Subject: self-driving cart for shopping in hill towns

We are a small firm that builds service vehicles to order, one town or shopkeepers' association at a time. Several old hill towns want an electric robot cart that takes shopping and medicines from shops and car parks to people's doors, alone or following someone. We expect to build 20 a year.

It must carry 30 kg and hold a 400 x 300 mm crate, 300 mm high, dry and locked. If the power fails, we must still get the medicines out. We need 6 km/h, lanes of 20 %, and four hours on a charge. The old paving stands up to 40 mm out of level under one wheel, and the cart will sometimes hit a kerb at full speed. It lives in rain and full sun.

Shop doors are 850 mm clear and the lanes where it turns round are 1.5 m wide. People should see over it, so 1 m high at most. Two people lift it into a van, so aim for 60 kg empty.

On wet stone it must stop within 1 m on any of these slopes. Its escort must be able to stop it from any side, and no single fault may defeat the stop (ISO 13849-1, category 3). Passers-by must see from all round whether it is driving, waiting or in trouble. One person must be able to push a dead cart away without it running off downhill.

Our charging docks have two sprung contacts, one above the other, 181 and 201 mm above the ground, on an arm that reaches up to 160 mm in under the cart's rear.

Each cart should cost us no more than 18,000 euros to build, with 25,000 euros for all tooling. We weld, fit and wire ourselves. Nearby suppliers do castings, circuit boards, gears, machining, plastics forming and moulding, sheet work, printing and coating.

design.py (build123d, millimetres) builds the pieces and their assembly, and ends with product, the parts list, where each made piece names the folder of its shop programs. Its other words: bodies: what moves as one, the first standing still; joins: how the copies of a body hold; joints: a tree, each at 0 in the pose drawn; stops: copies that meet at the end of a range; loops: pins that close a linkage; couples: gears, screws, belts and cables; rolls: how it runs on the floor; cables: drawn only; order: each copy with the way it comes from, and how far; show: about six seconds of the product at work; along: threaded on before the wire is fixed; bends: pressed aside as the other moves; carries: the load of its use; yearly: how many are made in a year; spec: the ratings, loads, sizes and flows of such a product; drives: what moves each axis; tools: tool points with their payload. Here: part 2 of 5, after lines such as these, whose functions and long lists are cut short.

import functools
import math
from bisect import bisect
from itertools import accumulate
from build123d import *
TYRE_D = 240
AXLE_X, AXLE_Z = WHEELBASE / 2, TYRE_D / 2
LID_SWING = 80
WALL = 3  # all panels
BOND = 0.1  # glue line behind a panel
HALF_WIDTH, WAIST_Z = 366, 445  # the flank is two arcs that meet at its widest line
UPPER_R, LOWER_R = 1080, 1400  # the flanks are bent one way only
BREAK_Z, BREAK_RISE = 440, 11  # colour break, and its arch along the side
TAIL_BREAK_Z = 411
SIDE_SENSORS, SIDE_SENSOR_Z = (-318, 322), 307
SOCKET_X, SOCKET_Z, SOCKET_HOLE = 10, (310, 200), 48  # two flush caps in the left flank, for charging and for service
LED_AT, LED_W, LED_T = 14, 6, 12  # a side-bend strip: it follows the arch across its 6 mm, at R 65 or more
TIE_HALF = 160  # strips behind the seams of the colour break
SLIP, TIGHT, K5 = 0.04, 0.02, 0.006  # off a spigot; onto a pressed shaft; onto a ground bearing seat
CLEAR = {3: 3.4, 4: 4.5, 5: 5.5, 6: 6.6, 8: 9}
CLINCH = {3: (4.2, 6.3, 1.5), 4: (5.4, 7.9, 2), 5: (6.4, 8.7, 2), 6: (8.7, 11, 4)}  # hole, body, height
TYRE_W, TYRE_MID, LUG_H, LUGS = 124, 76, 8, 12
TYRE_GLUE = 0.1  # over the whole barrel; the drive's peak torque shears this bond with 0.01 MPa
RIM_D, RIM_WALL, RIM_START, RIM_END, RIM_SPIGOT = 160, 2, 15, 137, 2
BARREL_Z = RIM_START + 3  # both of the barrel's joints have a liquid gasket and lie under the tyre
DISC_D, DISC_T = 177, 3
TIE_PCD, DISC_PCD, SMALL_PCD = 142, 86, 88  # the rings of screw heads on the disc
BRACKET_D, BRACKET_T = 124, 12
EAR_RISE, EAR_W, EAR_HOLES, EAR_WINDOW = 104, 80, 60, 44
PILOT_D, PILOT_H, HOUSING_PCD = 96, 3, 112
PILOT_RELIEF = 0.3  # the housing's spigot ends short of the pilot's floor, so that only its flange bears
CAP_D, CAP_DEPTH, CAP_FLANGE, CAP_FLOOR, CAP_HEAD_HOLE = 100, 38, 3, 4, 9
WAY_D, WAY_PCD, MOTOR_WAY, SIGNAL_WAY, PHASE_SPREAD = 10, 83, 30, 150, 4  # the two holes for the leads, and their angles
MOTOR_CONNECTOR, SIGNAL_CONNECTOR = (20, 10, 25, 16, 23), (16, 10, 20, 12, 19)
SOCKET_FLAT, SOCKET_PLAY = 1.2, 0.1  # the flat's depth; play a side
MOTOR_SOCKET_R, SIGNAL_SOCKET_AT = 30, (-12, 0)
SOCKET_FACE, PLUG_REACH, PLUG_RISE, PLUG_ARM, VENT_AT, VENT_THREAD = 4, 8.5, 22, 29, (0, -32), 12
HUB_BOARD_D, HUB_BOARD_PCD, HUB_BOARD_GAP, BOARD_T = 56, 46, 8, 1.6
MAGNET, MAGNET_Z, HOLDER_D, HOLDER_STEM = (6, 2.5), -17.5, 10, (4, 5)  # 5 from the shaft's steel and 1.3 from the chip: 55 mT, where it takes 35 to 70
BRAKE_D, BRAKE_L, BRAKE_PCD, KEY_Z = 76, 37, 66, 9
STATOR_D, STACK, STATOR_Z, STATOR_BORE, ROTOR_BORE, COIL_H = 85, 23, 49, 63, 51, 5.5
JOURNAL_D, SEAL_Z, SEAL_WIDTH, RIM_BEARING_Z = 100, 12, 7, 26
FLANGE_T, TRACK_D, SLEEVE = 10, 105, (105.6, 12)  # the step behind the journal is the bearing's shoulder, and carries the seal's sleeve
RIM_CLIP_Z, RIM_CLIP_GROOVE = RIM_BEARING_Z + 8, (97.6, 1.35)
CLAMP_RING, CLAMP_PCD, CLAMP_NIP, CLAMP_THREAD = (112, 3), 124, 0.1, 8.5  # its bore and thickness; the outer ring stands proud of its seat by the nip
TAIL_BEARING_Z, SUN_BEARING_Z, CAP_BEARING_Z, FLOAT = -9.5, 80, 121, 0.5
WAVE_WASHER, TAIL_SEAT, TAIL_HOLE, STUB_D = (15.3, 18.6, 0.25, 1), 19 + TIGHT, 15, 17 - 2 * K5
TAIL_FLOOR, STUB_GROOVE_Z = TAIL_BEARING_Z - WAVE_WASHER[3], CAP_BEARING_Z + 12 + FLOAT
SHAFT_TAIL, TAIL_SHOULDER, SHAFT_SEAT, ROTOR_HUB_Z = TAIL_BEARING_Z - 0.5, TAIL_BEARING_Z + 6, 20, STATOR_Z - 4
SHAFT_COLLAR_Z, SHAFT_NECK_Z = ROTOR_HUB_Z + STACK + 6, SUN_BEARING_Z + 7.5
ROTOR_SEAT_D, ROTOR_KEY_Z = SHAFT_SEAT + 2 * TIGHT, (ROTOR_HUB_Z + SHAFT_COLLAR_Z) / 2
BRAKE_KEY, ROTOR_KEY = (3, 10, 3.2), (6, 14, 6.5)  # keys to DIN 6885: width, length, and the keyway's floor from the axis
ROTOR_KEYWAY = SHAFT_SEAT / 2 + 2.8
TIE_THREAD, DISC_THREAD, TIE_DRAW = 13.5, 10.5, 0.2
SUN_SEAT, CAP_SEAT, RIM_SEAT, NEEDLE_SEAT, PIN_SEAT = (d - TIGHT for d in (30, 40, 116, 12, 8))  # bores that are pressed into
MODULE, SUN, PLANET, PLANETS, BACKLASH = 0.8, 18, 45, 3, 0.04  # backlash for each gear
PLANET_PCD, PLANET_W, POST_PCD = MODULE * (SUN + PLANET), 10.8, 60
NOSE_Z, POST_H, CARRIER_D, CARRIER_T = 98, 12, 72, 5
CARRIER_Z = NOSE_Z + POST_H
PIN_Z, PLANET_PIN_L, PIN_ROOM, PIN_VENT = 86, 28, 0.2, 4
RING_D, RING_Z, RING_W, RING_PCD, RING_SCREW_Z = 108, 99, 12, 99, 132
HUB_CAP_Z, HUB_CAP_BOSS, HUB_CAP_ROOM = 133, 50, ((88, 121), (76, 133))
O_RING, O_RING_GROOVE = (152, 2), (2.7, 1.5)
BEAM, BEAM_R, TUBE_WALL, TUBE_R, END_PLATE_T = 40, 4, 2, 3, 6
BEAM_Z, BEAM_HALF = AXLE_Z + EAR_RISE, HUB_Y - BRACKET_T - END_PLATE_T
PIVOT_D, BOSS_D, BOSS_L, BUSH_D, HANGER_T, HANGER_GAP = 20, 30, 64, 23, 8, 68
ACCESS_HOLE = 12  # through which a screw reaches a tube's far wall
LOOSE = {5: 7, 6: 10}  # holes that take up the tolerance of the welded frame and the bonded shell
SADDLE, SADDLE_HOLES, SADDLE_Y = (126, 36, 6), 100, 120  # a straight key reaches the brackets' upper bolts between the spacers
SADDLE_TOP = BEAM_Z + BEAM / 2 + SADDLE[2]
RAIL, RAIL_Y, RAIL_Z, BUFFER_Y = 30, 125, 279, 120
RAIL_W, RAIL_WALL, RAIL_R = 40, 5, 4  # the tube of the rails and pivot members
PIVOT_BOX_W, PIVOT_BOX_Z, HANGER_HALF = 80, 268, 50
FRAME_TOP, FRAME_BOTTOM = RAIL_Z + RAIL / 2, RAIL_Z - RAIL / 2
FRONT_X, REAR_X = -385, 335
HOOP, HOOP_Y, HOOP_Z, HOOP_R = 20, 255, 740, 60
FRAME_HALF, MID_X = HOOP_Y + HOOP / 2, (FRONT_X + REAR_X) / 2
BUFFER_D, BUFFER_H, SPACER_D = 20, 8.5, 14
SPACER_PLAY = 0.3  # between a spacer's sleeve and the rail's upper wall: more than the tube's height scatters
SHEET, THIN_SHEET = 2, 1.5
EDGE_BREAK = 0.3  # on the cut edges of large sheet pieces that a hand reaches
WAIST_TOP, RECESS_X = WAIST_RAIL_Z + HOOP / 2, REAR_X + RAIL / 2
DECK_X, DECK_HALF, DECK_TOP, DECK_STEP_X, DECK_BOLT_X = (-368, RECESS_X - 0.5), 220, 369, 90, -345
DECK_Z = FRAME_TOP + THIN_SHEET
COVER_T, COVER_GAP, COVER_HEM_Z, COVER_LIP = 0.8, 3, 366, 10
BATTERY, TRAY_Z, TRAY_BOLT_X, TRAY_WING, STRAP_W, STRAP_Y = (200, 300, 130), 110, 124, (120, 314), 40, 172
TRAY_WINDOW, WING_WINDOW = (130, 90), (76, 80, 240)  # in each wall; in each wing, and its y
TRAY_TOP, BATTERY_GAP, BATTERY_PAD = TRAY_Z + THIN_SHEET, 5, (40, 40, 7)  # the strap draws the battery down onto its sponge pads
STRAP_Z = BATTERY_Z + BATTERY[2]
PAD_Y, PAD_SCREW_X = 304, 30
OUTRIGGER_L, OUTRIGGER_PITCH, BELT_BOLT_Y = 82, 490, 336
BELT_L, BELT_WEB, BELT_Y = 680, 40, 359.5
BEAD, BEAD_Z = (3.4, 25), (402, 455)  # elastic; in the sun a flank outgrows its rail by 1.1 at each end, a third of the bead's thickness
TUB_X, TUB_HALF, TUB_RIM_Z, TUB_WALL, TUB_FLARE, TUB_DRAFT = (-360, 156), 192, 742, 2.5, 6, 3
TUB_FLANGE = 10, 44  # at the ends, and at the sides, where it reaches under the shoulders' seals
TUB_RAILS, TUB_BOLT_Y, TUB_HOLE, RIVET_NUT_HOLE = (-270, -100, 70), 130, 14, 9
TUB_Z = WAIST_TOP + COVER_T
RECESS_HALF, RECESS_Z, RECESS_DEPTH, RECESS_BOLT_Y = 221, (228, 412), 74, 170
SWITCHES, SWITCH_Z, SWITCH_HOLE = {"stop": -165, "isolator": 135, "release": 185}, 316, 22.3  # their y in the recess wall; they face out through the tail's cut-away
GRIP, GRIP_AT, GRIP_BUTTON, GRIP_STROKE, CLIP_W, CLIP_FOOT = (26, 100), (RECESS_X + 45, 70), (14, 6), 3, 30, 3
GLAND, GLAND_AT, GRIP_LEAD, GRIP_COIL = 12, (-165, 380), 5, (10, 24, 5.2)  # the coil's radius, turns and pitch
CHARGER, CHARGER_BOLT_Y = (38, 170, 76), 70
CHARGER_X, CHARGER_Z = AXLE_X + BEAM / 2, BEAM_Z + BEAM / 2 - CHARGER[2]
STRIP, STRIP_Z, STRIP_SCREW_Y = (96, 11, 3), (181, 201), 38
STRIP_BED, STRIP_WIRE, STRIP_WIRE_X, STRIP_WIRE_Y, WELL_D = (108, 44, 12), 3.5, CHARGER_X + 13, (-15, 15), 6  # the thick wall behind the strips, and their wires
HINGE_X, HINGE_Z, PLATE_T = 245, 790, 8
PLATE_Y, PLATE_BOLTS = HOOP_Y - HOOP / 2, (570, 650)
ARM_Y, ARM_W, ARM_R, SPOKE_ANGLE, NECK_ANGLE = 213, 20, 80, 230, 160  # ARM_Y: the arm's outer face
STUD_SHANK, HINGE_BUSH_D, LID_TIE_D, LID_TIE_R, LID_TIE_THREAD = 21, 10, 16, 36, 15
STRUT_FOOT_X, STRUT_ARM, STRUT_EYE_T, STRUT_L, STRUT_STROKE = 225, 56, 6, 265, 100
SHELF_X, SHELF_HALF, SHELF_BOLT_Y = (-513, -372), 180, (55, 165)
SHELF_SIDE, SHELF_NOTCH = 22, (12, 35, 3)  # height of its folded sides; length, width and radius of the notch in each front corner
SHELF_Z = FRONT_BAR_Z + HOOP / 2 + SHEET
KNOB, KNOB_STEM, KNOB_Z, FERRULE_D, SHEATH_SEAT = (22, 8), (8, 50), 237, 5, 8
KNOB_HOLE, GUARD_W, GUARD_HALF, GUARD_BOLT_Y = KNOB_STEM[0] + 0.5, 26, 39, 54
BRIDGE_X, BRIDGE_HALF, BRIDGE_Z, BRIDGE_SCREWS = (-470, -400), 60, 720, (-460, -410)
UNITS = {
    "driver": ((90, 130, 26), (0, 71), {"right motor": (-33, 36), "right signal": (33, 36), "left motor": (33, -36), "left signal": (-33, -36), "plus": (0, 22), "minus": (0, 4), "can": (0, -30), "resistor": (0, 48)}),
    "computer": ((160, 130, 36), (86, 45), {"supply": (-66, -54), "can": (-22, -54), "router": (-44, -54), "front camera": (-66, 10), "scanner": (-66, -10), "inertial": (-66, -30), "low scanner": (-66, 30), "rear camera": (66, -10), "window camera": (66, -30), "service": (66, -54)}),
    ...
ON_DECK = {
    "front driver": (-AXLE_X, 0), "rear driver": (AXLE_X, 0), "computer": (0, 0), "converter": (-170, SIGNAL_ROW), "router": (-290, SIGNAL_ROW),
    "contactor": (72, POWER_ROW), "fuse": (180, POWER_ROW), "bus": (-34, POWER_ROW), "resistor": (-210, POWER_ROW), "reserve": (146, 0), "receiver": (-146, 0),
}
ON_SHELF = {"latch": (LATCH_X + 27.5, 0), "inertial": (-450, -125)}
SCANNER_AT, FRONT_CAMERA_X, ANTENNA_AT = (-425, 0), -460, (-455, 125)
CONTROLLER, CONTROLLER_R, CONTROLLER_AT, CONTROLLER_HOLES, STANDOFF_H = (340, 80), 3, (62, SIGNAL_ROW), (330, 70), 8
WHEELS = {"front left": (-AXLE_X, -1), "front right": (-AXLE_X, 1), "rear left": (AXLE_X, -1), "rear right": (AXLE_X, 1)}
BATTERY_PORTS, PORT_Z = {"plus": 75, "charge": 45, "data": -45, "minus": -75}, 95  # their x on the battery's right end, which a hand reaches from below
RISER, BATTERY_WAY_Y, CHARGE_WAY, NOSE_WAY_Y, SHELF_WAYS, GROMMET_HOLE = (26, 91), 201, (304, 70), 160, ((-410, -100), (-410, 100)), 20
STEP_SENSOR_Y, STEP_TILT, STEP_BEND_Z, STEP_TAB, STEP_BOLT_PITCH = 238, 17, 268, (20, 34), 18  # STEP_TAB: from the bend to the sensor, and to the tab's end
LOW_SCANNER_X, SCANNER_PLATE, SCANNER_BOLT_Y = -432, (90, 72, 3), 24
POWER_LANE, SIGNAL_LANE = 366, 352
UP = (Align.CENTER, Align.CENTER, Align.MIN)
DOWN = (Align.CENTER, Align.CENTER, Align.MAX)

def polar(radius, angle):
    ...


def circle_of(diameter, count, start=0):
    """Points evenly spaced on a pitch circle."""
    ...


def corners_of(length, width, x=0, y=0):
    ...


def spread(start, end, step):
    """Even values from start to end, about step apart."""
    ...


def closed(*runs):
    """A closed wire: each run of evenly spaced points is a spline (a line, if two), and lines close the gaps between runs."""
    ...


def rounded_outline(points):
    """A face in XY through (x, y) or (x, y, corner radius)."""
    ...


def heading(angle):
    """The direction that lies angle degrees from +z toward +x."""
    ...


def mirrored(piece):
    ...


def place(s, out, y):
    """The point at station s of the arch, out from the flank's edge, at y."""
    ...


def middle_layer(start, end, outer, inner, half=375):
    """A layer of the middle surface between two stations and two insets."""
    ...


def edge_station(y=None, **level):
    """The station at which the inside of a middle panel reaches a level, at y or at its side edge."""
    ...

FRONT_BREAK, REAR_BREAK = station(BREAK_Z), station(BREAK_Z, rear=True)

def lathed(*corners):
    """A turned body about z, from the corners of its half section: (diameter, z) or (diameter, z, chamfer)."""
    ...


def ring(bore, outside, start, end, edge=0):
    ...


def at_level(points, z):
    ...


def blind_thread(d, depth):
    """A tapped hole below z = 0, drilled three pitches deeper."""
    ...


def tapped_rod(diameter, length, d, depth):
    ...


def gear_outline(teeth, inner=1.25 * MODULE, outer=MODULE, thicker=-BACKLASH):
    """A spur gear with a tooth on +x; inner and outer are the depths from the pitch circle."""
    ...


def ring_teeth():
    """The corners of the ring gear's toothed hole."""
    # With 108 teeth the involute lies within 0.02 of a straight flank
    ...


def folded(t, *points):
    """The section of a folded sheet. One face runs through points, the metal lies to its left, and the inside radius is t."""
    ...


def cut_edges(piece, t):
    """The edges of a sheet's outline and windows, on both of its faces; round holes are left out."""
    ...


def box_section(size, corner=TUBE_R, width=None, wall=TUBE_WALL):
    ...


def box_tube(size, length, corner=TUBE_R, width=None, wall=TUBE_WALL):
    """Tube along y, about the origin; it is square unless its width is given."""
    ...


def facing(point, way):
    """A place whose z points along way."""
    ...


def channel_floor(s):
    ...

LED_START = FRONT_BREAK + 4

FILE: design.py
@functools.cache
def make_right_light_strip():
    def section(s):
        floor = channel_floor(s) + BOND
        return closed(*([place(s, LED_AT + out, floor + y)] for out, y in ((0, 0), (LED_W, 0), (LED_W, LED_T), (0, LED_T))))

    return Solid.make_loft([section(s) for s in spread(LED_START, REAR_BREAK - 4, 14)])


def make_left_light_strip():
    return mirrored(make_right_light_strip())


def seam_tie(s):
    with BuildPart() as tie:
        add(middle_layer(s - 16, s + 16, WALL + BOND, 3 * WALL + 1, TIE_HALF))
    return tie.part


def make_nose_tie():
    return seam_tie(edge_station(0, z=BREAK_Z - 1))


def make_tail_tie():
    return seam_tie(edge_station(0, z=TAIL_BREAK_Z - 1, rear=True))


def make_skirt_pad():
    """Bonded inside the skirt between the wheels; it stands on the battery tray's wing."""
    inside = Plane((-100, HALF_WIDTH - LOWER_R, WAIST_Z), x_dir=(0, -1, 0), z_dir=(1, 0, 0))
    with BuildPart() as pad:
        with BuildSketch(Plane.YZ):
            Polygon((PAD_Y - 8, TRAY_TOP), (340, TRAY_TOP), (340, TRAY_TOP + 40), (326, TRAY_TOP + 40), (PAD_Y - 8, TRAY_TOP + 14), align=None)
        extrude(amount=PAD_SCREW_X + 10, both=True)
        add(Solid.make_cylinder(LOWER_R - WALL - BOND, 200, inside), mode=Mode.INTERSECT)
        with Locations(*[(side * PAD_SCREW_X, PAD_Y, TRAY_TOP) for side in (-1, 1)]):
            Hole(3, 11)
    return pad.part


# ---------------------------------------------------------------- hub drive
HOUSING_SCREWS, BRAKE_SCREWS, BOARD_SCREWS = circle_of(HOUSING_PCD, 6), circle_of(BRAKE_PCD, 3, 90), circle_of(HUB_BOARD_PCD, 3, 30)
EAR_BOLTS = corners_of(EAR_HOLES, EAR_HOLES, 0, EAR_RISE)
CABLE_WAYS = [polar(WAY_PCD / 2, angle) for angle in (MOTOR_WAY, SIGNAL_WAY)]
MOTOR_SOCKET_AT = polar(MOTOR_SOCKET_R, MOTOR_WAY)
CAP_PORTS = ((MOTOR_SOCKET_AT, MOTOR_CONNECTOR[0]), (SIGNAL_SOCKET_AT, SIGNAL_CONNECTOR[0]))
CAP_SCREWS, CLAMP_SCREWS = circle_of(HOUSING_PCD, 3, 90), circle_of(CLAMP_PCD, 6, 30)
PHASE_WAYS = [MOTOR_WAY + k * PHASE_SPREAD for k in (-1, 0, 1)]
PLANET_PINS, POSTS = circle_of(PLANET_PCD, PLANETS), circle_of(POST_PCD, PLANETS, 60)
TIE_SCREWS, DISC_SCREWS, SMALL_SCREWS, RING_SCREWS = circle_of(TIE_PCD, 6), circle_of(DISC_PCD, 6, 30), circle_of(SMALL_PCD, 3), circle_of(RING_PCD, 6, 15)
PLANET_Z = NOSE_Z + (POST_H - PLANET_W) / 2
CAP_Z, HUB_CAP_BOSS_Z = -BRACKET_T - CAP_DEPTH, CAP_BEARING_Z - 5
RIM_SPIGOT_D = RIM_D - 2 * RIM_WALL - 0.3
HOLDER_FLOOR, RIM_BOSS_Z = SHAFT_TAIL + HOLDER_STEM[1] + 0.5, RIM_CLIP_Z - CLAMP_NIP
KEYS = ((KEY_Z, BRAKE_KEY), (ROTOR_KEY_Z, ROTOR_KEY))
OUTLET_R, BRAKE_OUTLET = 38.5, (SIGNAL_WAY + 16, 18)


def bracket_outline():
    with BuildSketch() as outline:
        Circle(BRACKET_D / 2)
        RectangleRounded(EAR_W, EAR_RISE + EAR_W / 2, 8, align=(Align.CENTER, Align.MIN))
        fillet([v for v in outline.vertices() if 20 < v.Y < BRACKET_D / 2], 30)
        with Locations((0, EAR_RISE)):
            Circle(EAR_WINDOW / 2, mode=Mode.SUBTRACT)
    return outline.face()


def make_wheel_bracket():
    """Carries the housing and the brake, and the rotor's tail bearing."""
    with BuildPart() as bracket:
        extrude(bracket_outline(), amount=BRACKET_T, dir=(0, 0, -1))
        add(lathed((0, 0), (PILOT_D, 0), (PILOT_D, -PILOT_H), (TAIL_SEAT, -PILOT_H), (TAIL_SEAT, TAIL_FLOOR), (TAIL_HOLE, TAIL_FLOOR), (TAIL_HOLE, -BRACKET_T), (0, -BRACKET_T)), mode=Mode.SUBTRACT)
        for points, d in ((EAR_BOLTS, 8), (HOUSING_SCREWS, CLEAR[5]), (BRAKE_SCREWS + CAP_SCREWS, 4), (BOARD_SCREWS, 3), (CABLE_WAYS, WAY_D)):
            with Locations(*points):
                Hole(d / 2)
    return bracket.part


def socket_hole(at, thread):
    with BuildSketch() as hole:
        with Locations(at):
            Circle(thread / 2 + SOCKET_PLAY)
            with Locations((0, thread / 2 - SOCKET_FLAT + SOCKET_PLAY)):
                Rectangle(thread, thread, align=(Align.CENTER, Align.MIN), mode=Mode.SUBTRACT)
    return hole.face()


def make_encoder_cap():
    """Closes the hub's inner end, and carries its two sockets and its vent. It comes off over the heads of the housing's screws."""
    # A liquid gasket lies on both faces of the bracket
    seat, bore = -BRACKET_T - CAP_FLANGE, CAP_D - 5
    with BuildPart() as cap:
        add(lathed((0, CAP_Z), (CAP_D, CAP_Z, 2), (CAP_D, seat), (BRACKET_D, seat, 0.5), (BRACKET_D, -BRACKET_T), (bore, -BRACKET_T, 0.5), (bore, CAP_Z + CAP_FLOOR), (0, CAP_Z + CAP_FLOOR)))
        for points, d in ((HOUSING_SCREWS, CAP_HEAD_HOLE), (CAP_SCREWS, CLEAR[4]), ([VENT_AT], VENT_THREAD)):
            with Locations(*points):
                Hole(d / 2)
        for port in CAP_PORTS:
            extrude(socket_hole(*port), amount=CAP_Z, dir=(0, 0, 1), mode=Mode.SUBTRACT)
    return cap.part


def make_hub_board():
    """Angle sensor under the board; on top, the plugs for the stator's sensors, the brake and the cap's socket."""
    with BuildPart() as board:
        Cylinder(HUB_BOARD_D / 2, BOARD_T, align=UP)
        with Locations(*BOARD_SCREWS):
            Hole(1.6)
    return board.part


def make_drive_housing():
    """Holds the stator, carries the rim's seal and bearing outside, and the planets' pins in its nose."""
    shoulder, seat, pilot, journal, track = STATOR_Z + STACK, SUN_BEARING_Z + 7, PILOT_D - 2 * SLIP, JOURNAL_D - TIGHT, TRACK_D + 4 * TIGHT
    groove, groove_end, spigot = RIM_CLIP_GROOVE[0], RIM_CLIP_Z + RIM_CLIP_GROOVE[1], PILOT_H - PILOT_RELIEF
    with BuildPart() as housing:
        add(lathed(
            (90, -spigot, 0.5), (pilot, -spigot, 0.5), (pilot, 0), (BRACKET_D, 0), (BRACKET_D, FLANGE_T, 0.5), (track, FLANGE_T), (track, RIM_BEARING_Z - 3), (TRACK_D - 2, RIM_BEARING_Z),
            (journal, RIM_BEARING_Z), (journal, RIM_CLIP_Z), (groove, RIM_CLIP_Z), (groove, groove_end), (journal, groove_end), (journal, groove_end + 3), (95, ROTOR_HUB_Z),
            (95, 85, 2), (76, 85), (76, NOSE_Z, 1), (25, NOSE_Z, 0.5), (25, seat), (SUN_SEAT, seat), (SUN_SEAT, SUN_BEARING_Z, 0.5), (81.6, SUN_BEARING_Z), (81.6, shoulder),
            (STATOR_D + 0.05, shoulder), (STATOR_D + 0.05, STATOR_Z), (90, STATOR_Z - 6),
        ))
        for points, d in ((HOUSING_SCREWS, 5), (POSTS, 5)):
            with Locations(*points):
                Hole(d / 2)
        with Locations(*at_level(PLANET_PINS, NOSE_Z)):
            CounterBoreHole(PIN_VENT / 2, PIN_SEAT / 2, NOSE_Z - PIN_Z + PIN_ROOM)
    return housing.part


def make_rotor_shaft():
    """The sun gear is cut on its end; the neck behind it lets the hob run out."""
    with BuildPart() as shaft:
        add(lathed(
            (0, HOLDER_FLOOR), (HOLDER_STEM[0], HOLDER_FLOOR), (HOLDER_STEM[0], SHAFT_TAIL), (8 + K5, SHAFT_TAIL, 0.4), (8 + K5, TAIL_SHOULDER), (10 - TIGHT, TAIL_SHOULDER, 0.3), (10 - TIGHT, 18), (13, 18, 0.5),
            (13, ROTOR_HUB_Z), (ROTOR_SEAT_D, ROTOR_HUB_Z, 0.6), (ROTOR_SEAT_D, SHAFT_COLLAR_Z), (23, SHAFT_COLLAR_Z), (23, SUN_BEARING_Z - 1), (21, SUN_BEARING_Z), (17 + K5, SUN_BEARING_Z),
            (17 + K5, SHAFT_NECK_Z, 0.5), (12, SHAFT_NECK_Z), (12, NOSE_Z), (0, NOSE_Z),
        ))
        extrude(Pos(0, 0, NOSE_Z) * gear_outline(SUN), amount=POST_H, dir=(0, 0, 1))
        for z, (width, length, floor) in KEYS:
            with BuildSketch(Plane.XZ.offset(-floor)), Locations((0, z)):
                SlotOverall(length, width, rotation=90)
            extrude(amount=-width, mode=Mode.SUBTRACT)
    return shaft.part


def make_magnet_holder():
    """Not magnetic: it holds the encoder's magnet clear of the shaft's steel."""
    pocket, floor, stem, end = MAGNET[0] + 0.1, MAGNET_Z + MAGNET[1], HOLDER_STEM[0] - SLIP, SHAFT_TAIL + HOLDER_STEM[1]
    with BuildPart() as holder:
        add(lathed((0, floor), (pocket, floor), (pocket, MAGNET_Z), (HOLDER_D, MAGNET_Z, 0.3), (HOLDER_D, SHAFT_TAIL, 0.3), (stem, SHAFT_TAIL), (stem, end, 0.4), (0, end)))
    return holder.part


def make_rotor_hub():
    seat = ROTOR_BORE - 0.03
    with BuildPart() as hub:
        add(lathed((SHAFT_SEAT, 0, 0.5), (55, 0, 0.3), (55, 2), (seat, 2), (seat, STACK + 6, 0.5), (SHAFT_SEAT, STACK + 6, 0.5)))
        Box(ROTOR_KEYWAY, ROTOR_KEY[0], STACK + 6, align=(Align.MIN, Align.CENTER, Align.MIN), mode=Mode.SUBTRACT)
    return hub.part


def planet_blank(over=0):
    """Its bore is the seat of an HK0810 needle bearing."""
    tips = MODULE * (PLANET + 2) + over
    return lathed((NEEDLE_SEAT, 0, 0.4), (tips, 0), (tips, PLANET_W), (NEEDLE_SEAT, PLANET_W, 0.4))


def make_planet():
    with BuildPart() as planet:
        extrude(gear_outline(PLANET), amount=PLANET_W, dir=(0, 0, 1))
        add(planet_blank(2), mode=Mode.INTERSECT)
    return planet.part


def make_ring_gear():
    with BuildPart() as gear:
        with BuildSketch():
            Circle((RING_D - SLIP) / 2)
            Polygon(*ring_teeth(), align=None, mode=Mode.SUBTRACT)
        extrude(amount=RING_W)
        with Locations(*RING_SCREWS):
            Hole(2)
    return gear.part


def make_carrier_post():
    with BuildPart() as post:
        add(lathed((CLEAR[5], 0), (12, 0, 0.3), (12, POST_H, 0.3), (CLEAR[5], POST_H)))
    return post.part


def make_carrier():
    """Stands on the planets' pins and three posts; its stub carries the wheel's outer bearing."""
    top, shoulder, groove = CARRIER_Z + CARRIER_T, CAP_BEARING_Z - FLOAT, STUB_GROOVE_Z
    with BuildPart() as carrier:
        add(lathed(
            (18, CARRIER_Z), (CARRIER_D, CARRIER_Z, 0.5), (CARRIER_D, top, 0.5), (23, top), (23, shoulder), (STUB_D, shoulder), (STUB_D, groove), (16.2, groove),
            (16.2, groove + 1.1), (STUB_D, groove + 1.1), (STUB_D, groove + 2.7, 0.4), (0, groove + 2.7), (0, CARRIER_Z + 1.5), (18, CARRIER_Z + 1.5),
        ))
        with Locations(*at_level(POSTS, top)):
            Hole(CLEAR[5] / 2)
        with Locations(*[facing((x, y, CARRIER_Z), (0, 0, -1)) for x, y in PLANET_PINS]):  # stepped, so that no pin can walk out
            CounterBoreHole(PIN_VENT / 2, (8 + TIGHT) / 2, PIN_Z + PLANET_PIN_L + PIN_ROOM - CARRIER_Z)
    return carrier.part


def hub_cap_blank():
    face = RING_Z + RING_W
    return lathed(
        (RING_D, face - 2, 0.3), (RING_D + 4, face - 2, 0.3), (RING_D + 4, HUB_CAP_Z - RIM_SPIGOT), (RIM_SPIGOT_D, HUB_CAP_Z - RIM_SPIGOT, 0.5), (RIM_SPIGOT_D, HUB_CAP_Z), (RIM_D, HUB_CAP_Z), (RIM_D, RIM_END, 0.5),
        (33, RIM_END, 0.5), (33, HUB_CAP_Z), (CAP_SEAT, HUB_CAP_Z), (CAP_SEAT, CAP_BEARING_Z), (42.5, CAP_BEARING_Z), (42.5, CAP_BEARING_Z - 1.85), (CAP_SEAT, CAP_BEARING_Z - 1.85),
        (CAP_SEAT, HUB_CAP_BOSS_Z, 0.5), (HUB_CAP_ROOM[0][0], HUB_CAP_BOSS_Z), (HUB_CAP_ROOM[0][0], face), (RING_D, face),
    )


def make_hub_cap():
    """Takes the ring gear's torque to the rim."""
    with BuildPart() as cap:
        add(hub_cap_blank())
        for outside, floor in HUB_CAP_ROOM:
            add(ring(HUB_CAP_BOSS, outside, HUB_CAP_BOSS_Z, floor), mode=Mode.SUBTRACT)
        add(ring(sum(O_RING) - O_RING_GROOVE[0], sum(O_RING) + O_RING_GROOVE[0], RIM_END - O_RING_GROOVE[1], RIM_END), mode=Mode.SUBTRACT)
        with Locations(*at_level(TIE_SCREWS, RIM_END)):
            Hole(CLEAR[5] / 2)
        with Locations(*at_level(RING_SCREWS, RIM_END)):
            CounterBoreHole(CLEAR[4] / 2, 4, RIM_END - RING_SCREW_Z)
        for points, d in ((DISC_SCREWS, 6), (SMALL_SCREWS, 4)):
            with Locations(*at_level(points, RIM_END)):
                add(blind_thread(d, DISC_THREAD), mode=Mode.SUBTRACT)
    return cap.part


def make_rim_flange():
    """The rim's inner end, with the seats of the lip seal and the thin bearing."""
    boss, seal_floor = CLAMP_PCD + 7, SEAL_Z + SEAL_WIDTH + 0.3
    with BuildPart() as flange:
        add(lathed(
            (120, SEAL_Z, 0.8), (DISC_D, SEAL_Z, 0.5), (DISC_D, RIM_START, 0.5), (RIM_D, RIM_START), (RIM_D, BARREL_Z), (RIM_SPIGOT_D, BARREL_Z), (RIM_SPIGOT_D, TIE_ROD_Z, 0.5),
            (boss, TIE_ROD_Z), (boss, RIM_BOSS_Z, 0.5), (RIM_SEAT, RIM_BOSS_Z, 0.5), (RIM_SEAT, RIM_BEARING_Z), (CLAMP_RING[0], RIM_BEARING_Z), (CLAMP_RING[0], seal_floor), (120, seal_floor),
        ))
        with Locations(*TIE_SCREWS):
            Hole(CLEAR[5] / 2)
        with Locations(*at_level(CLAMP_SCREWS, RIM_BOSS_Z)):
            add(blind_thread(3, CLAMP_THREAD), mode=Mode.SUBTRACT)
    return flange.part


def make_clamp_ring():
    """Clamps the rim bearing's outer ring against its shoulder, so that it cannot creep when the hub is warm."""
    with BuildPart() as clamp:
        with BuildSketch():
            Circle(CLAMP_PCD / 2)
            with Locations(*CLAMP_SCREWS):
                Circle(5)
                Circle(CLEAR[3] / 2, mode=Mode.SUBTRACT)
            Circle(CLAMP_RING[0] / 2, mode=Mode.SUBTRACT)
        extrude(amount=CLAMP_RING[1])
    return clamp.part


TIE_ROD_Z = BARREL_Z + RIM_SPIGOT
TIE_ROD_L = HUB_CAP_Z - RIM_SPIGOT - TIE_ROD_Z - TIE_DRAW


def make_tie_rod():
    """Six of them, a little short, draw the rim flange and the hub cap onto the barrel."""
    return tapped_rod(10, TIE_ROD_L, 5, TIE_THREAD)


def make_rim_barrel():
    with BuildPart() as barrel:
        add(ring(RIM_D - 2 * RIM_WALL, RIM_D, BARREL_Z, HUB_CAP_Z))
    return barrel.part


def make_wheel_disc():
    with BuildPart() as disc:
        Cylinder(DISC_D / 2, DISC_T, align=UP)
        for points, d in ((TIE_SCREWS, 5), (DISC_SCREWS, 6), (SMALL_SCREWS, 4)):
            with Locations(*points):
                Hole(CLEAR[d] / 2)
    return disc.part


def make_stator():
    with BuildPart() as stator:
        add(ring(STATOR_BORE, STATOR_D, 0, STACK))
        for start in (-COIL_H, STACK):
            add(ring(STATOR_BORE + 2.6, STATOR_D - 4.4, start, start + COIL_H))
        for level in (-COIL_H, STACK + COIL_H):
            with Locations((0, 0, level)), PolarLocations(36.5, 18):
                Box(10, 1, 8, mode=Mode.SUBTRACT)  # between the coils
        with Locations(*at_level([polar(OUTLET_R, angle) for angle in (*PHASE_WAYS, SIGNAL_WAY)], -COIL_H)):
            Cylinder(2, 3, align=DOWN)  # outlets of the phase and sensor leads
    return stator.part


def make_magnet_rotor():
    with BuildPart() as rotor:
        add(ring(ROTOR_BORE, STATOR_BORE - 1.2, -2, STACK + 2))
        with Locations((0, 0, STACK / 2)), PolarLocations(STATOR_BORE / 2, 20):
            Box(6, 0.5, STACK + 4, mode=Mode.SUBTRACT)  # between the magnets
    return rotor.part


def make_brake_body():
    with BuildPart() as body:
        add(ring(16, BRAKE_D, 0, 5))  # flange, which shuts the tail bearing into its bore
        add(ring(19, BRAKE_D - 1, 10.6, 14.6))  # armature
        add(ring(19, BRAKE_D, 14.6, BRAKE_L, 0.6))  # coil
        with Locations(*BRAKE_SCREWS):
            Cylinder(3.5, 15, align=UP)
            Hole(4.3 / 2)
        with Locations(Rot(0, 0, BRAKE_OUTLET[0]) * Pos(BRAKE_D / 2 + 1.5, 0, BRAKE_OUTLET[1])):
            Box(7, 6, 8, align=UP)  # outlet of the coil's leads
    return body.part


def make_brake_disc():
    with BuildPart() as disc:
        add(lathed((10, 5), (57, 5), (57, 10.5), (18, 10.5), (18, 19), (10, 19)))
        Box(3, 6.4, 40, align=(Align.CENTER, Align.MIN, Align.CENTER), mode=Mode.SUBTRACT)
    return disc.part


def parallel_key(width, length):
    with BuildPart() as key:
        with BuildSketch():
            SlotOverall(length, width)
        extrude(amount=width)
    return key.part


def make_lip_seal():
    """A sprung lip for the grease, and a dust lip on the road's side."""
    lip = SLEEVE[0]
    return lathed(
        (119, 0), (120, 1), (120, SEAL_WIDTH - 0.7), (119, SEAL_WIDTH), (116, SEAL_WIDTH), (116, 2.4), (110.5, 2.4), (111, 6), (108.5, 6.6), (lip, 5), (108, 2.6), (107.6, 1.6), (lip, 0.4), (106.4, 0),
    )


def make_o_ring():
    with BuildPart() as o_ring:
        Torus(sum(O_RING) / 2, O_RING[1] / 2)
    return o_ring.part


def make_tyre():
    """Flat-free tyre of solid foam with staggered chevron lugs; it is bonded on the barrel, between the rim flange and the disc."""
    bead, base, tip, half = (RIM_D + TYRE_GLUE) / 2, TYRE_D / 2 - LUG_H, TYRE_D / 2, TYRE_W / 2
    lug = [(-16, half + 2), (-9, half / 2), (15, -9), (25, -3), (4, half / 2 + 3), (-1, half + 2)]
    with BuildPart() as tyre:
        for k in range(2 * LUGS):
            with BuildSketch(Plane.YZ.rotated((0, 0, k * 180 / LUGS)).offset(base - 25)):
                Polygon(*[(along, across * (-1) ** k) for along, across in lug[::(-1) ** k]], align=None)
        extrude(amount=45)
        with BuildSketch(Plane.XZ):
            with BuildLine():
                Bezier((tip - 7, -half), (tip + 7, 0), (tip - 7, half))
                Polyline((tip - 7, half), (base - 15, half - 4), (base - 15, 4 - half), (tip - 7, -half))
            make_face()
        revolve(axis=Axis.Z, mode=Mode.INTERSECT)  # crown of the tread
        with BuildSketch(Plane.XZ):
            add(rounded_outline([(bead, 1 - half), (base, 1 - half, 20), (base, half - 1, 20), (bead, half - 1)]))
        revolve(axis=Axis.Z)
    return tyre.part


# ---------------------------------------------------------------- axle beams
RAIL_L, PIVOT_MEMBER_L = REAR_X - FRONT_X - RAIL, 2 * RAIL_Y - RAIL_W
TRAY_BOLTS = corners_of(2 * TRAY_BOLT_X, 2 * RAIL_Y)
DECK_BOLTS = [(DECK_BOLT_X, side * RAIL_Y) for side in (-1, 1)]
BEAM_BOLTS = corners_of(SADDLE_HOLES, 2 * RAIL_Y, AXLE_X)
SHELF_BOLTS = [(FRONT_X, side * y) for y in SHELF_BOLT_Y for side in (-1, 1)]
RECESS_BOLTS = [(side * RECESS_BOLT_Y, RAIL_Z) for side in (-1, 1)]
TUB_BOLTS = [(x, side * TUB_BOLT_Y) for x in TUB_RAILS[::2] for side in (-1, 1)]
STEP_BOLTS = [(side * STEP_SENSOR_Y + k * STEP_BOLT_PITCH / 2, RAIL_Z) for side in (-1, 1) for k in (-1, 1)]

SCANNER_BOLTS, GUARD_BOLTS = ([(FRONT_X, side * y) for side in (-1, 1)] for y in (SCANNER_BOLT_Y, GUARD_BOLT_Y))
BELT_BOLTS = [(MID_X + k * OUTRIGGER_PITCH / 2, side * BELT_BOLT_Y) for side in (-1, 1) for k in (-1, 1)]
OUTRIGGER_Y = FRAME_HALF + OUTRIGGER_L / 2
BLOCK_BOLTS = [(side * CHARGER_BOLT_Y, BEAM_Z) for side in (-1, 1)]
PAD_SCREWS = corners_of(2 * PAD_SCREW_X, 2 * PAD_Y)
STRAP_SCREWS = [(0, -STRAP_Y), (0, STRAP_Y)]
RAIL_NUTS, RAIL_SEATS, RAIL_TOP_NUTS = ([(0, x - MID_X) for x, _ in bolts[::2]] for bolts in (TRAY_BOLTS, BEAM_BOLTS, DECK_BOLTS))  # along a rail


def make_rocker_beam():
    with BuildPart() as beam:
        add(box_tube(BEAM, 2 * BEAM_HALF, BEAM_R))
        with Locations(Plane.YZ):
            Hole(BOSS_D / 2)
    return beam.part


def make_rear_beam():
    with BuildPart() as beam:
        add(box_tube(BEAM, 2 * BEAM_HALF, BEAM_R))
        with Locations(*[facing((-BEAM / 2, y, 0), (-1, 0, 0)) for y, _ in BLOCK_BOLTS]):
            CounterBoreHole(CLEAR[6] / 2, ACCESS_HOLE / 2, 2 * TUBE_WALL)
    return beam.part


def make_beam_saddle():
    """Welded across the rear beam; its two bolts carry the wheels' drive and braking into a rail."""
    with BuildPart() as saddle:
        with BuildSketch():
            RectangleRounded(*SADDLE[:2], 8)
            with Locations((0, RAIL_Y - SADDLE_Y)), GridLocations(SADDLE_HOLES, 0, 2, 1):
                Circle(CLEAR[8] / 2, mode=Mode.SUBTRACT)
        extrude(amount=SADDLE[2])
    return saddle.part


def make_end_plate():
    with BuildPart() as plate:
        with BuildSketch():
            RectangleRounded(EAR_W, EAR_W, 8)
            with Locations(*corners_of(EAR_HOLES, EAR_HOLES)):
                Circle(CLEAR[8] / 2, mode=Mode.SUBTRACT)
            Circle(3, mode=Mode.SUBTRACT)  # vents the beam
        extrude(amount=END_PLATE_T)
    return plate.part


def make_rocker_boss():
    with BuildPart() as boss:
        add(ring(BUSH_D, BOSS_D - 0.2, -BOSS_L / 2, BOSS_L / 2, 0.5))
    return boss.part


PIN_L = HANGER_GAP + 2 * HANGER_T - 0.5


def make_rocker_pin():
    """20 g6 in the bushes, M12 for the nut, and 22 across the flats of its head."""
    shank = PIVOT_D - TIGHT
    with BuildPart() as pin:
        add(lathed((0, -6), (26, -6, 0.5), (26, 0), (shank, 0), (shank, PIN_L, 1), (12, PIN_L), (12, PIN_L + 22, 1.2), (0, PIN_L + 22)))
        with Locations((0, -16, 0), (0, 16, 0)):
            Box(30, 10, 6, align=DOWN, mode=Mode.SUBTRACT)
    return pin.part


def make_beam_spacer():
    """Stands on a saddle and reaches through the rail, so that the bolt does not crush it."""
    gap, sleeve = FRAME_BOTTOM - SADDLE_TOP, SPACER_D - 0.2
    high = gap + RAIL - RAIL_WALL - SPACER_PLAY
    with BuildPart() as spacer:
        add(lathed((CLEAR[8], 0), (24, 0, 0.5), (24, gap, 0.5), (sleeve, gap), (sleeve, high, 0.5), (CLEAR[8], high)))
    return spacer.part


# ---------------------------------------------------------------- welded frame
def make_rail():
    """Along y; it is turned to lie along x in the frame."""
    with BuildPart() as rail:
        add(box_tube(RAIL, RAIL_L, RAIL_R, RAIL_W, RAIL_WALL))
        with Locations(*RAIL_NUTS):
            Hole(RIVET_NUT_HOLE / 2)
        with Locations(*at_level(RAIL_TOP_NUTS, RAIL / 2)):
            Hole(RIVET_NUT_HOLE / 2, 2 * RAIL_WALL)
        with Locations(*[facing(at, (0, 0, -1)) for at in at_level(RAIL_SEATS, -RAIL / 2)]):
            CounterBoreHole(CLEAR[8] / 2, SPACER_D / 2, 2 * RAIL_WALL)
    return rail.part


def make_front_member():
    with BuildPart() as member:
        add(box_tube(RAIL, 2 * FRAME_HALF))
        with Locations(*[facing((-RAIL / 2, y, 0), (-1, 0, 0)) for y, _ in STEP_BOLTS], *[(0, y, -RAIL / 2) for _, y in SCANNER_BOLTS + GUARD_BOLTS]):
            Hole(RIVET_NUT_HOLE / 2, 2 * TUBE_WALL)
        for side, d in ((1, FERRULE_D), (-1, KNOB_HOLE)):
            with Locations((0, 0, side * RAIL / 2)):
                Hole(d / 2, 2 * TUBE_WALL)
    return member.part


def make_rear_member():
    with BuildPart() as member:
        add(box_tube(RAIL, 2 * FRAME_HALF))
        with Locations(Plane.YZ.offset(RAIL / 2)), Locations(*[(y, 0) for y, _ in RECESS_BOLTS]):
            Hole(RIVET_NUT_HOLE / 2, 2 * TUBE_WALL)
    return member.part


def make_pivot_member():
    with BuildPart() as member:
        add(box_tube(RAIL, PIVOT_MEMBER_L, RAIL_R, RAIL_W, RAIL_WALL))
        Hole(2)  # vent
    return member.part


def make_pivot_box():
    """Along y; it is turned to lie along x, and is welded all round between the hangers, over the rocker beam."""
    with BuildPart() as box:
        add(box_tube(RAIL, HANGER_GAP, RAIL_R, PIVOT_BOX_W, RAIL_WALL))
        Hole(2)  # vent
    return box.part


def make_hanger():
    top, shoulder = FRAME_TOP - BEAM_Z - 6, PIVOT_BOX_Z - RAIL / 2 - BEAM_Z - 3
    with BuildPart() as hanger:
        with BuildSketch():
            add(rounded_outline([(-16, -22, 12), (16, -22, 12), (HANGER_HALF, shoulder, 10), (HANGER_HALF, top, 3), (-HANGER_HALF, top, 3), (-HANGER_HALF, shoulder, 10)]))
            Circle(PIVOT_D / 2 + TIGHT, mode=Mode.SUBTRACT)  # reamed in line after welding
        extrude(amount=HANGER_T)
    return hanger.part


def make_right_hoop():
    with BuildPart() as hoop:
        with BuildLine(Plane.XZ) as path:
            FilletPolyline((FRONT_X, FRAME_TOP), (FRONT_X, HOOP_Z), (REAR_X, HOOP_Z), (REAR_X, FRAME_TOP), radius=HOOP_R)
        with BuildSketch(Plane.XY.offset(FRAME_TOP)), Locations((FRONT_X, 0)):
            add(box_section(HOOP))
        sweep(path=path.line)
        with Locations(Plane.XZ.offset(HOOP / 2)), Locations(*[(REAR_X, z) for z in PLATE_BOLTS]):
            Hole(RIVET_NUT_HOLE / 2, 2 * TUBE_WALL)
    return hoop.part


def make_left_hoop():
    return mirrored(make_right_hoop())


def make_waist_rail():
    with BuildPart() as rail:
        add(box_tube(HOOP, REAR_X - FRONT_X - HOOP))
        Hole(2)  # vent
    return rail.part


def make_outrigger():
    """Welded to a waist rail; the shell's belt rail lies on its end."""
    with BuildPart() as arm:
        add(box_tube(HOOP, OUTRIGGER_L))
        with Locations((0, BELT_BOLT_Y - OUTRIGGER_Y)):
            Hole(LOOSE[6] / 2)
    return arm.part


def make_tub_rail():
    with BuildPart() as rail:
        add(box_tube(HOOP, 2 * PLATE_Y))
        with Locations((0, -TUB_BOLT_Y, HOOP / 2), (0, TUB_BOLT_Y, HOOP / 2)):
            Hole(RIVET_NUT_HOLE / 2, 2 * TUBE_WALL)
    return rail.part


def make_cross_bar():
    with BuildPart() as bar:
        add(box_tube(HOOP, 2 * PLATE_Y))
        with Locations(*[(0, y, HOOP / 2) for _, y in SHELF_BOLTS]):
            Hole(RIVET_NUT_HOLE / 2, 2 * TUBE_WALL)
    return bar.part


# ---------------------------------------------------------------- sheet metal
def unit_screws(name, at):
    _, (dx, dy), _ = UNITS[name.split()[-1]]
    return [(at[0] + side * dx, at[1] + side * dy) for side in (-1, 1)]


DECK_SCREWS = [point for name, at in ON_DECK.items() for point in unit_screws(name, at)]
STANDOFFS = corners_of(*CONTROLLER_HOLES, *CONTROLLER_AT) + [(CONTROLLER_AT[0] + k * CONTROLLER[0] / 4, CONTROLLER_AT[1]) for k in (-1, 0, 1)]
RISERS = [(x + way * RISER[0], side * RISER[1]) for x, side in WHEELS.values() for way in (-1, 1)]
FLOOR_WAYS = [*RISERS, *[(x, BATTERY_WAY_Y) for x in BATTERY_PORTS.values()], CHARGE_WAY]
# A grommet's point on the inside of the deck, and the way that this face looks
DECK_WAYS = [
    *[((x, y, DECK_Z), (0, 0, 1)) for x, y in FLOOR_WAYS],
    *[((DECK_X[0] + THIN_SHEET, y, SIGNAL_LANE), (1, 0, 0)) for y in (-NOSE_WAY_Y, *(y for _, y in SHELF_WAYS), NOSE_WAY_Y)],
    *[((x, side * (DECK_HALF - THIN_SHEET), SIGNAL_LANE), (0, -side, 0)) for side, row in ((-1, (*SIDE_SENSORS, SOCKET_X)), (1, SIDE_SENSORS)) for x in row],
]


def make_deck():
    """The electrics' box. It slides in under the tub rails; the recess wall closes its rear, and its sides rise there to carry the cover."""
    (front, rear), t, relief = DECK_X, THIN_SHEET, 3 * THIN_SHEET
    with BuildPart() as deck:
        with BuildSketch(Plane.YZ.offset(front + relief)):
            add(folded(t, (-DECK_HALF, WAIST_TOP), (-DECK_HALF, FRAME_TOP), (DECK_HALF, FRAME_TOP), (DECK_HALF, WAIST_TOP)))
        extrude(amount=rear - front - relief)
        with Locations((DECK_STEP_X, 0, DECK_TOP)):
            Box(rear - front, 3 * DECK_HALF, WAIST_TOP, align=(Align.MAX, Align.CENTER, Align.MIN), mode=Mode.SUBTRACT)
        with BuildSketch(Plane.XZ):
            add(folded(t, (front, DECK_TOP), (front, FRAME_TOP), (front + relief, FRAME_TOP)))
        extrude(amount=DECK_HALF - relief, both=True)
        with Locations((front, 0, DECK_TOP)):  # the front wall's ends close the corners
            Box(t, 2 * DECK_HALF, DECK_TOP - FRAME_TOP - relief, align=(Align.MIN, Align.CENTER, Align.MAX))
        with Locations(*[(front + relief, side * (DECK_HALF - t / 2), DECK_TOP) for side in (-1, 1)]):
            Box(relief - t - 0.5, t, DECK_TOP - FRAME_TOP - relief, align=(Align.MAX, Align.CENTER, Align.MAX))
        for points, d in ((TRAY_BOLTS + DECK_BOLTS, CLEAR[6]), (BEAM_BOLTS, CLEAR[8]), (DECK_SCREWS, CLINCH[4][0]), (STANDOFFS, CLINCH[3][0])):
            with Locations(*at_level(points, DECK_Z)):
                Hole(d / 2, t)
        with Locations(*[facing(*way) for way in DECK_WAYS]):
            Hole(GROMMET_HOLE / 2, t)
    return deck.part


def make_deck_cover():
    """Lies on the tub rails under the tub, whose screws hold it. Its hems hang over the deck's walls and leave the warm air a way out; a lip keeps water from the recess wall."""
    t, relief, front, rear, half = COVER_T, 4 * COVER_T, DECK_X[0] - COVER_GAP, DECK_X[1], DECK_HALF + COVER_GAP
    with BuildPart() as cover:
        with BuildSketch(Plane.YZ.offset(front + relief)):
            add(folded(t, (-half, COVER_HEM_Z), (-half, WAIST_TOP), (half, WAIST_TOP), (half, COVER_HEM_Z)))
        extrude(amount=rear - front - 2 * relief)
        with BuildSketch(Plane.XZ):
            add(folded(t, (front, COVER_HEM_Z), (front, WAIST_TOP), (rear, WAIST_TOP), (rear, WAIST_TOP + COVER_LIP)))
        extrude(amount=half - relief, both=True)
        with Locations(*[(x, side * half, WAIST_TOP) for x in TUB_RAILS for side in (-1, 1)]):
            Box(HOOP + 2, 2 * relief, 3 * HOOP, mode=Mode.SUBTRACT)
        with Locations(*at_level(TUB_BOLTS, TUB_Z)):
            Hole(CLEAR[8] / 2, t)
    return cover.part


def make_battery_tray(brushed=True):
    """Hangs under the rails. Its floor runs out to the skirts between the wheels."""
    wall, lip, top = BATTERY[0] / 2 + BATTERY_GAP + THIN_SHEET, TRAY_BOLT_X + 14, FRAME_BOTTOM - THIN_SHEET
    with BuildPart() as tray:
        with BuildSketch(Plane.XZ):
            add(folded(THIN_SHEET, (-lip, top), (-wall, top), (-wall, TRAY_Z), (wall, TRAY_Z), (wall, top), (lip, top)))
        extrude(amount=BATTERY[1] / 2, both=True)
        with BuildSketch(Plane.XY.offset(TRAY_Z)):
            RectangleRounded(TRAY_WING[0], 2 * TRAY_WING[1], 10)
            with GridLocations(0, 2 * WING_WINDOW[2], 1, 2):
                RectangleRounded(*WING_WINDOW[:2], 12, mode=Mode.SUBTRACT)
        extrude(amount=THIN_SHEET)
        with BuildSketch(Plane.YZ), Locations((0, (TRAY_Z + top) / 2)):
            RectangleRounded(*TRAY_WINDOW, 15)
        extrude(amount=lip, both=True, mode=Mode.SUBTRACT)
        for points, d in ((TRAY_BOLTS, CLEAR[6]), (STRAP_SCREWS, CLINCH[6][0]), (PAD_SCREWS, LOOSE[5])):
            with Locations(*points):
                Hole(d / 2)
        if brushed:
            chamfer(cut_edges(tray.part, THIN_SHEET), EDGE_BREAK)
    return tray.part


def make_battery_strap():
    end, top, foot = BATTERY[1] / 2 + BATTERY_GAP, STRAP_Z, STRAP_Y + 12
    with BuildPart() as strap:
        with BuildSketch(Plane.YZ):
            add(folded(SHEET, (-foot, TRAY_TOP), (-end, TRAY_TOP), (-end, top), (end, top), (end, TRAY_TOP), (foot, TRAY_TOP)))
        extrude(amount=STRAP_W / 2, both=True)
        with Locations(*STRAP_SCREWS):
            Hole(CLEAR[6] / 2)
    return strap.part


def make_belt_rail():
    """An angle behind the colour break, which carries skirt and side panel by two elastic beads. It is let down onto two outriggers, 55 clear of the hoops."""
    with BuildPart() as rail:
        with BuildSketch(Plane.YZ):
            add(folded(THIN_SHEET, (BELT_Y - BELT_WEB, WAIST_TOP), (BELT_Y, WAIST_TOP), (BELT_Y, BEAD_Z[1] + BEAD[1])))
        extrude(amount=BELT_L / 2, both=True)
        with Locations((0, BELT_BOLT_Y, WAIST_TOP)), GridLocations(OUTRIGGER_PITCH, 0, 2, 1):
            Hole(CLINCH[6][0] / 2, 2 * THIN_SHEET)
    return rail.part


def make_belt_bead():
    with BuildPart() as bead:
        with Locations((0, BELT_Y)):
            Box(BELT_L, *BEAD, align=(Align.CENTER, Align.MIN, Align.MIN))
    return bead.part


def on_step_tab(reach):
    """The point in x and z that lies so far down a step bracket's tab."""
    x, z = polar(reach, 180 + STEP_TILT)
    return FRONT_X - RAIL / 2 + x, STEP_BEND_Z + z


STEP_PLANE = Plane((on_step_tab(STEP_TAB[0])[0], 0, on_step_tab(STEP_TAB[0])[1]), x_dir=(0, 1, 0), z_dir=heading(180 - STEP_TILT))
STEP_SCREWS = [(-10, 0), (10, 0)]


def make_step_bracket():
    """Bolted to the front member in line with a tyre; it aims its sensor forward, under the chin."""
    face = FRONT_X - RAIL / 2
    with BuildPart() as bracket:
        with BuildSketch(Plane.XZ):
            add(folded(SHEET, on_step_tab(STEP_TAB[1]), on_step_tab(0), (face, FRAME_TOP - TUBE_R)))
        extrude(amount=STEP_BOLT_PITCH, both=True)
        with Locations(Plane.YZ.offset(face)), Locations((0, RAIL_Z)), GridLocations(STEP_BOLT_PITCH, 0, 2, 1):
            Hole(CLEAR[6] / 2, SHEET)
        with Locations(STEP_PLANE), Locations(*STEP_SCREWS):
            Hole(CLEAR[4] / 2, SHEET)
    return bracket.part


LOW_SCANNER_SCREWS = unit_screws("scanner", (LOW_SCANNER_X, 0))


def make_scanner_plate():
    """Carries the low scanner under the chin; the release knob's stem passes through it."""
    with BuildPart() as plate:
        with BuildSketch():
            with Locations((FRONT_X + RAIL / 2, 0)):
                RectangleRounded(*SCANNER_PLATE[:2], 6, align=(Align.MAX, Align.CENTER))
            for points, d in ((SCANNER_BOLTS, CLEAR[6]), (LOW_SCANNER_SCREWS, CLEAR[4]), ([(FRONT_X, 0)], KNOB_HOLE + 2)):
                with Locations(*points):
                    Circle(d / 2, mode=Mode.SUBTRACT)
        extrude(amount=SCANNER_PLATE[2])
    return plate.part


def make_knob_guard():
    """Lies 1 under the release knob, which cannot be pulled until the guard's two security screws are out."""
    foot, floor = GUARD_BOLT_Y + 10, KNOB_Z - 1
    with BuildPart() as guard:
        with BuildSketch(Plane.YZ.offset(FRONT_X)):
            add(folded(SHEET, (foot, FRAME_BOTTOM), (GUARD_HALF, FRAME_BOTTOM), (GUARD_HALF, floor), (-GUARD_HALF, floor), (-GUARD_HALF, FRAME_BOTTOM), (-foot, FRAME_BOTTOM)))
        extrude(amount=GUARD_W / 2, both=True)
        with Locations(*at_level(GUARD_BOLTS, FRAME_BOTTOM)):
            Hole(CLEAR[6] / 2)
    return guard.part


CAMERA_SCREW_Z = FRAME_TOP + 8
REAR_CAMERA_SCREWS = [(side * 70, CAMERA_SCREW_Z) for side in (-1, 1)]


def make_recess_panel(brushed=True):
    """Wall, ceiling and cheeks of the recess behind the tail's cut-away."""
    low, high, back = *RECESS_Z, RECESS_X + RECESS_DEPTH
    cheek_top = high - 4 * THIN_SHEET
    with BuildPart() as panel:
        with BuildSketch(Plane.XY.offset(low)):
            add(folded(THIN_SHEET, (back, RECESS_HALF), (RECESS_X, RECESS_HALF), (RECESS_X, -RECESS_HALF), (back, -RECESS_HALF)))
        extrude(amount=cheek_top - low)
        with BuildSketch(Plane.XZ):
            add(folded(THIN_SHEET, (back, high + THIN_SHEET), (RECESS_X, high + THIN_SHEET), (RECESS_X, cheek_top)))
        extrude(amount=RECESS_HALF - 4 * THIN_SHEET, both=True)
        for points, d in ((RECESS_BOLTS, CLEAR[6]), (REAR_CAMERA_SCREWS, CLEAR[4]), ([(0, CAMERA_SCREW_Z)], 11), ([(y, SWITCH_Z) for y in SWITCHES.values()], SWITCH_HOLE), ([GLAND_AT], GLAND + 0.3)):
            with Locations(Plane.YZ.offset(RECESS_X)), Locations(*points):
                Hole(d / 2, THIN_SHEET)
        with Locations((*GRIP_AT, high)):
            Hole(CLINCH[4][0] / 2, 2 * THIN_SHEET)
        if brushed:
            chamfer(cut_edges(panel.part, THIN_SHEET), EDGE_BREAK)
    return panel.part


BRIDGE_FEET = [(x, side * (BRIDGE_HALF + 16)) for x in BRIDGE_SCREWS for side in (-1, 1)]
ANTENNA_SCREWS = [(ANTENNA_AT[0] + side * 15, ANTENNA_AT[1]) for side in (-1, 1)]
SHELF_SCREWS = [point for name, at in ON_SHELF.items() for point in unit_screws(name, at)] + ANTENNA_SCREWS
FRONT_CAMERA_SCREWS = [(FRONT_CAMERA_X, side * 22.5) for side in (-1, 1)]


def make_sensor_shelf():
    """Its front corners are notched, so that the curved visor shuts clear of them."""
    floor, (length, width, radius) = SHELF_Z - SHEET, SHELF_NOTCH
    with BuildPart() as shelf:
        with BuildSketch(Plane.YZ.offset(SHELF_X[0])):
            add(folded(SHEET, (-SHELF_HALF, floor + SHELF_SIDE), (-SHELF_HALF, floor), (SHELF_HALF, floor), (SHELF_HALF, floor + SHELF_SIDE)))
        extrude(amount=SHELF_X[1] - SHELF_X[0])
        with BuildSketch(Plane.XY.offset(floor)), Locations((SHELF_X[0], 0)), GridLocations(0, 2 * SHELF_HALF, 1, 2):
            RectangleRounded(2 * length, 2 * width, radius)
        extrude(amount=SHELF_SIDE, mode=Mode.SUBTRACT)
        for points, d in ((SHELF_BOLTS, CLEAR[6]), (SHELF_SCREWS, CLEAR[4]), (BRIDGE_FEET, CLINCH[4][0]), (SHELF_WAYS, GROMMET_HOLE)):
            with Locations(*at_level(points, SHELF_Z)):
                Hole(d / 2)
    return shelf.part


def make_sensor_bridge():
    foot, top = BRIDGE_HALF + 24, BRIDGE_Z - SHEET
    with BuildPart() as bridge:
        with BuildSketch(Plane.YZ.offset(BRIDGE_X[0])):
            add(folded(SHEET, (-foot, SHELF_Z), (-BRIDGE_HALF, SHELF_Z), (-BRIDGE_HALF, top), (BRIDGE_HALF, top), (BRIDGE_HALF, SHELF_Z), (foot, SHELF_Z)))
        extrude(amount=BRIDGE_X[1] - BRIDGE_X[0])
        with Locations(*at_level(BRIDGE_FEET + FRONT_CAMERA_SCREWS + unit_screws("scanner", SCANNER_AT), BRIDGE_Z)):
            Hole(CLEAR[4] / 2)
    return bridge.part


# ---------------------------------------------------------------- cargo tub and charging contacts
def tub_body(grow):
    """The tub's room, grown by a wall, under a flat rim."""
    length, depth = TUB_X[1] - TUB_X[0], TUB_RIM_Z - TUB_Z - TUB_WALL
    with BuildPart() as body:
        with BuildSketch(Plane.XY.offset(TUB_RIM_Z)), Locations((sum(TUB_X) / 2, 0)):
            RectangleRounded(length + 2 * grow, 2 * (TUB_HALF + grow), 45 + grow)
        extrude(amount=-depth - grow, taper=TUB_DRAFT)
        fillet(body.edges().group_by(Axis.Z)[0], 16 + grow)
    return body.part


def make_cargo_tub():
    with BuildPart() as tub:
        add(tub_body(TUB_WALL))
        with Locations((sum(TUB_X) / 2, 0, TUB_RIM_Z)):
            Box(TUB_X[1] - TUB_X[0] + 2 * TUB_FLANGE[0], 2 * (TUB_HALF + TUB_FLANGE[1]), TUB_WALL, align=DOWN)
        fillet(tub.faces().filter_by(Plane.XY).sort_by(Axis.Z)[1].inner_wires()[0].edges(), TUB_FLARE - TUB_WALL)
        add(tub_body(0), mode=Mode.SUBTRACT)
        fillet(tub.faces().sort_by(Axis.Z)[-1].inner_wires()[0].edges(), TUB_FLARE)
        with Locations(*at_level(TUB_BOLTS, TUB_Z)):
            Hole(TUB_HOLE / 2, 2 * TUB_WALL)  # large enough for the formed tub's tolerance
    return tub.part


STRIP_X = CHARGER_X + CHARGER[0]
STRIP_SCREWS = [(side * STRIP_SCREW_Y, z) for z in STRIP_Z for side in (-1, 1)]
STRIP_WELLS, STRIP_SEAT_X = list(zip(STRIP_WIRE_Y, STRIP_Z)), STRIP_X + 1 - STRIP[2]


def make_contact_block():
    """Roofed, and open below so that no water stands in it. The strips lie in its face on blind inserts; each wire is soldered on in a potted well, and a wall parts the two."""
    deep, wide, high = CHARGER
    with BuildPart() as block:
        with Locations((CHARGER_X + deep / 2, 0, CHARGER_Z)):
            Box(deep, wide, high, align=UP)
            fillet(block.faces().sort_by(Axis.X)[-1].edges(), 4)
        with Locations((CHARGER_X + 5, 0, CHARGER_Z)):
            Box(deep - 9, wide - 8, high - WALL, align=(Align.MIN, Align.CENTER, Align.MIN), mode=Mode.SUBTRACT)
            Box(deep - 9, WALL, high - WALL, align=(Align.MIN, Align.CENTER, Align.MIN))
        with Locations((STRIP_X - STRIP_BED[2], 0, CHARGER_Z)):
            Box(STRIP_BED[2] - 4, *STRIP_BED[:2], align=(Align.MIN, Align.CENTER, Align.MIN))
        with Locations(*[(STRIP_WIRE_X, y, CHARGER_Z + high) for y in STRIP_WIRE_Y]):
            Hole(STRIP_WIRE / 2 + 0.25, 2 * WALL)
        with Locations(Plane.YZ.offset(STRIP_X)):
            with Locations(*[(0, z) for z in STRIP_Z]):
                Box(STRIP[0] + 0.6, STRIP[1] + 0.6, 2 * (STRIP[2] - 1), mode=Mode.SUBTRACT)
            with Locations(*STRIP_SCREWS):
                Hole(2, STRIP_BED[2] - 2.5)
            with Locations(*STRIP_WELLS):
                Hole(WELL_D / 2, STRIP_BED[2])
        with Locations(Plane.YZ.offset(CHARGER_X)), Locations(*BLOCK_BOLTS):  # bosses for the inserts
            Cylinder(8, 14, align=UP)
            Hole(3.5, 15)
    return block.part


def make_contact_strip():
    with BuildPart() as strip:
        with BuildSketch():
            RectangleRounded(*STRIP[:2], 1.5)
        extrude(amount=-STRIP[2])
        with Locations((-STRIP_SCREW_Y, 0), (STRIP_SCREW_Y, 0)):
            CounterSinkHole(CLEAR[3] / 2, 3.4, counter_sink_angle=90)
    return strip.part


# ---------------------------------------------------------------- the lid's hinges, struts and latch
def about_hinge(radius, angle):
    x, z = polar(radius, angle)
    return HINGE_X + x, HINGE_Z + z


STRUT_HEAD, STRUT_OPEN, LID_TIE_AT = about_hinge(STRUT_ARM, SPOKE_ANGLE), about_hinge(STRUT_ARM, SPOKE_ANGLE - LID_SWING), about_hinge(LID_TIE_R, SPOKE_ANGLE)
STRUT_FOOT = STRUT_FOOT_X, STRUT_OPEN[1] - math.sqrt(STRUT_L**2 - (STRUT_FOOT_X - STRUT_OPEN[0]) ** 2)  # the struts run out as the lid reaches its swing
STRUT_SHUT = math.dist(STRUT_FOOT, STRUT_HEAD)
STUD_REACH = PLATE_Y - PLATE_T - ARM_Y  # from the hinge plate to the arm
HINGE_AT = HINGE_X, HINGE_Z
PLATE_SCREWS, PLATE_STUDS = [(REAR_X, z) for z in PLATE_BOLTS], [HINGE_AT, STRUT_FOOT]
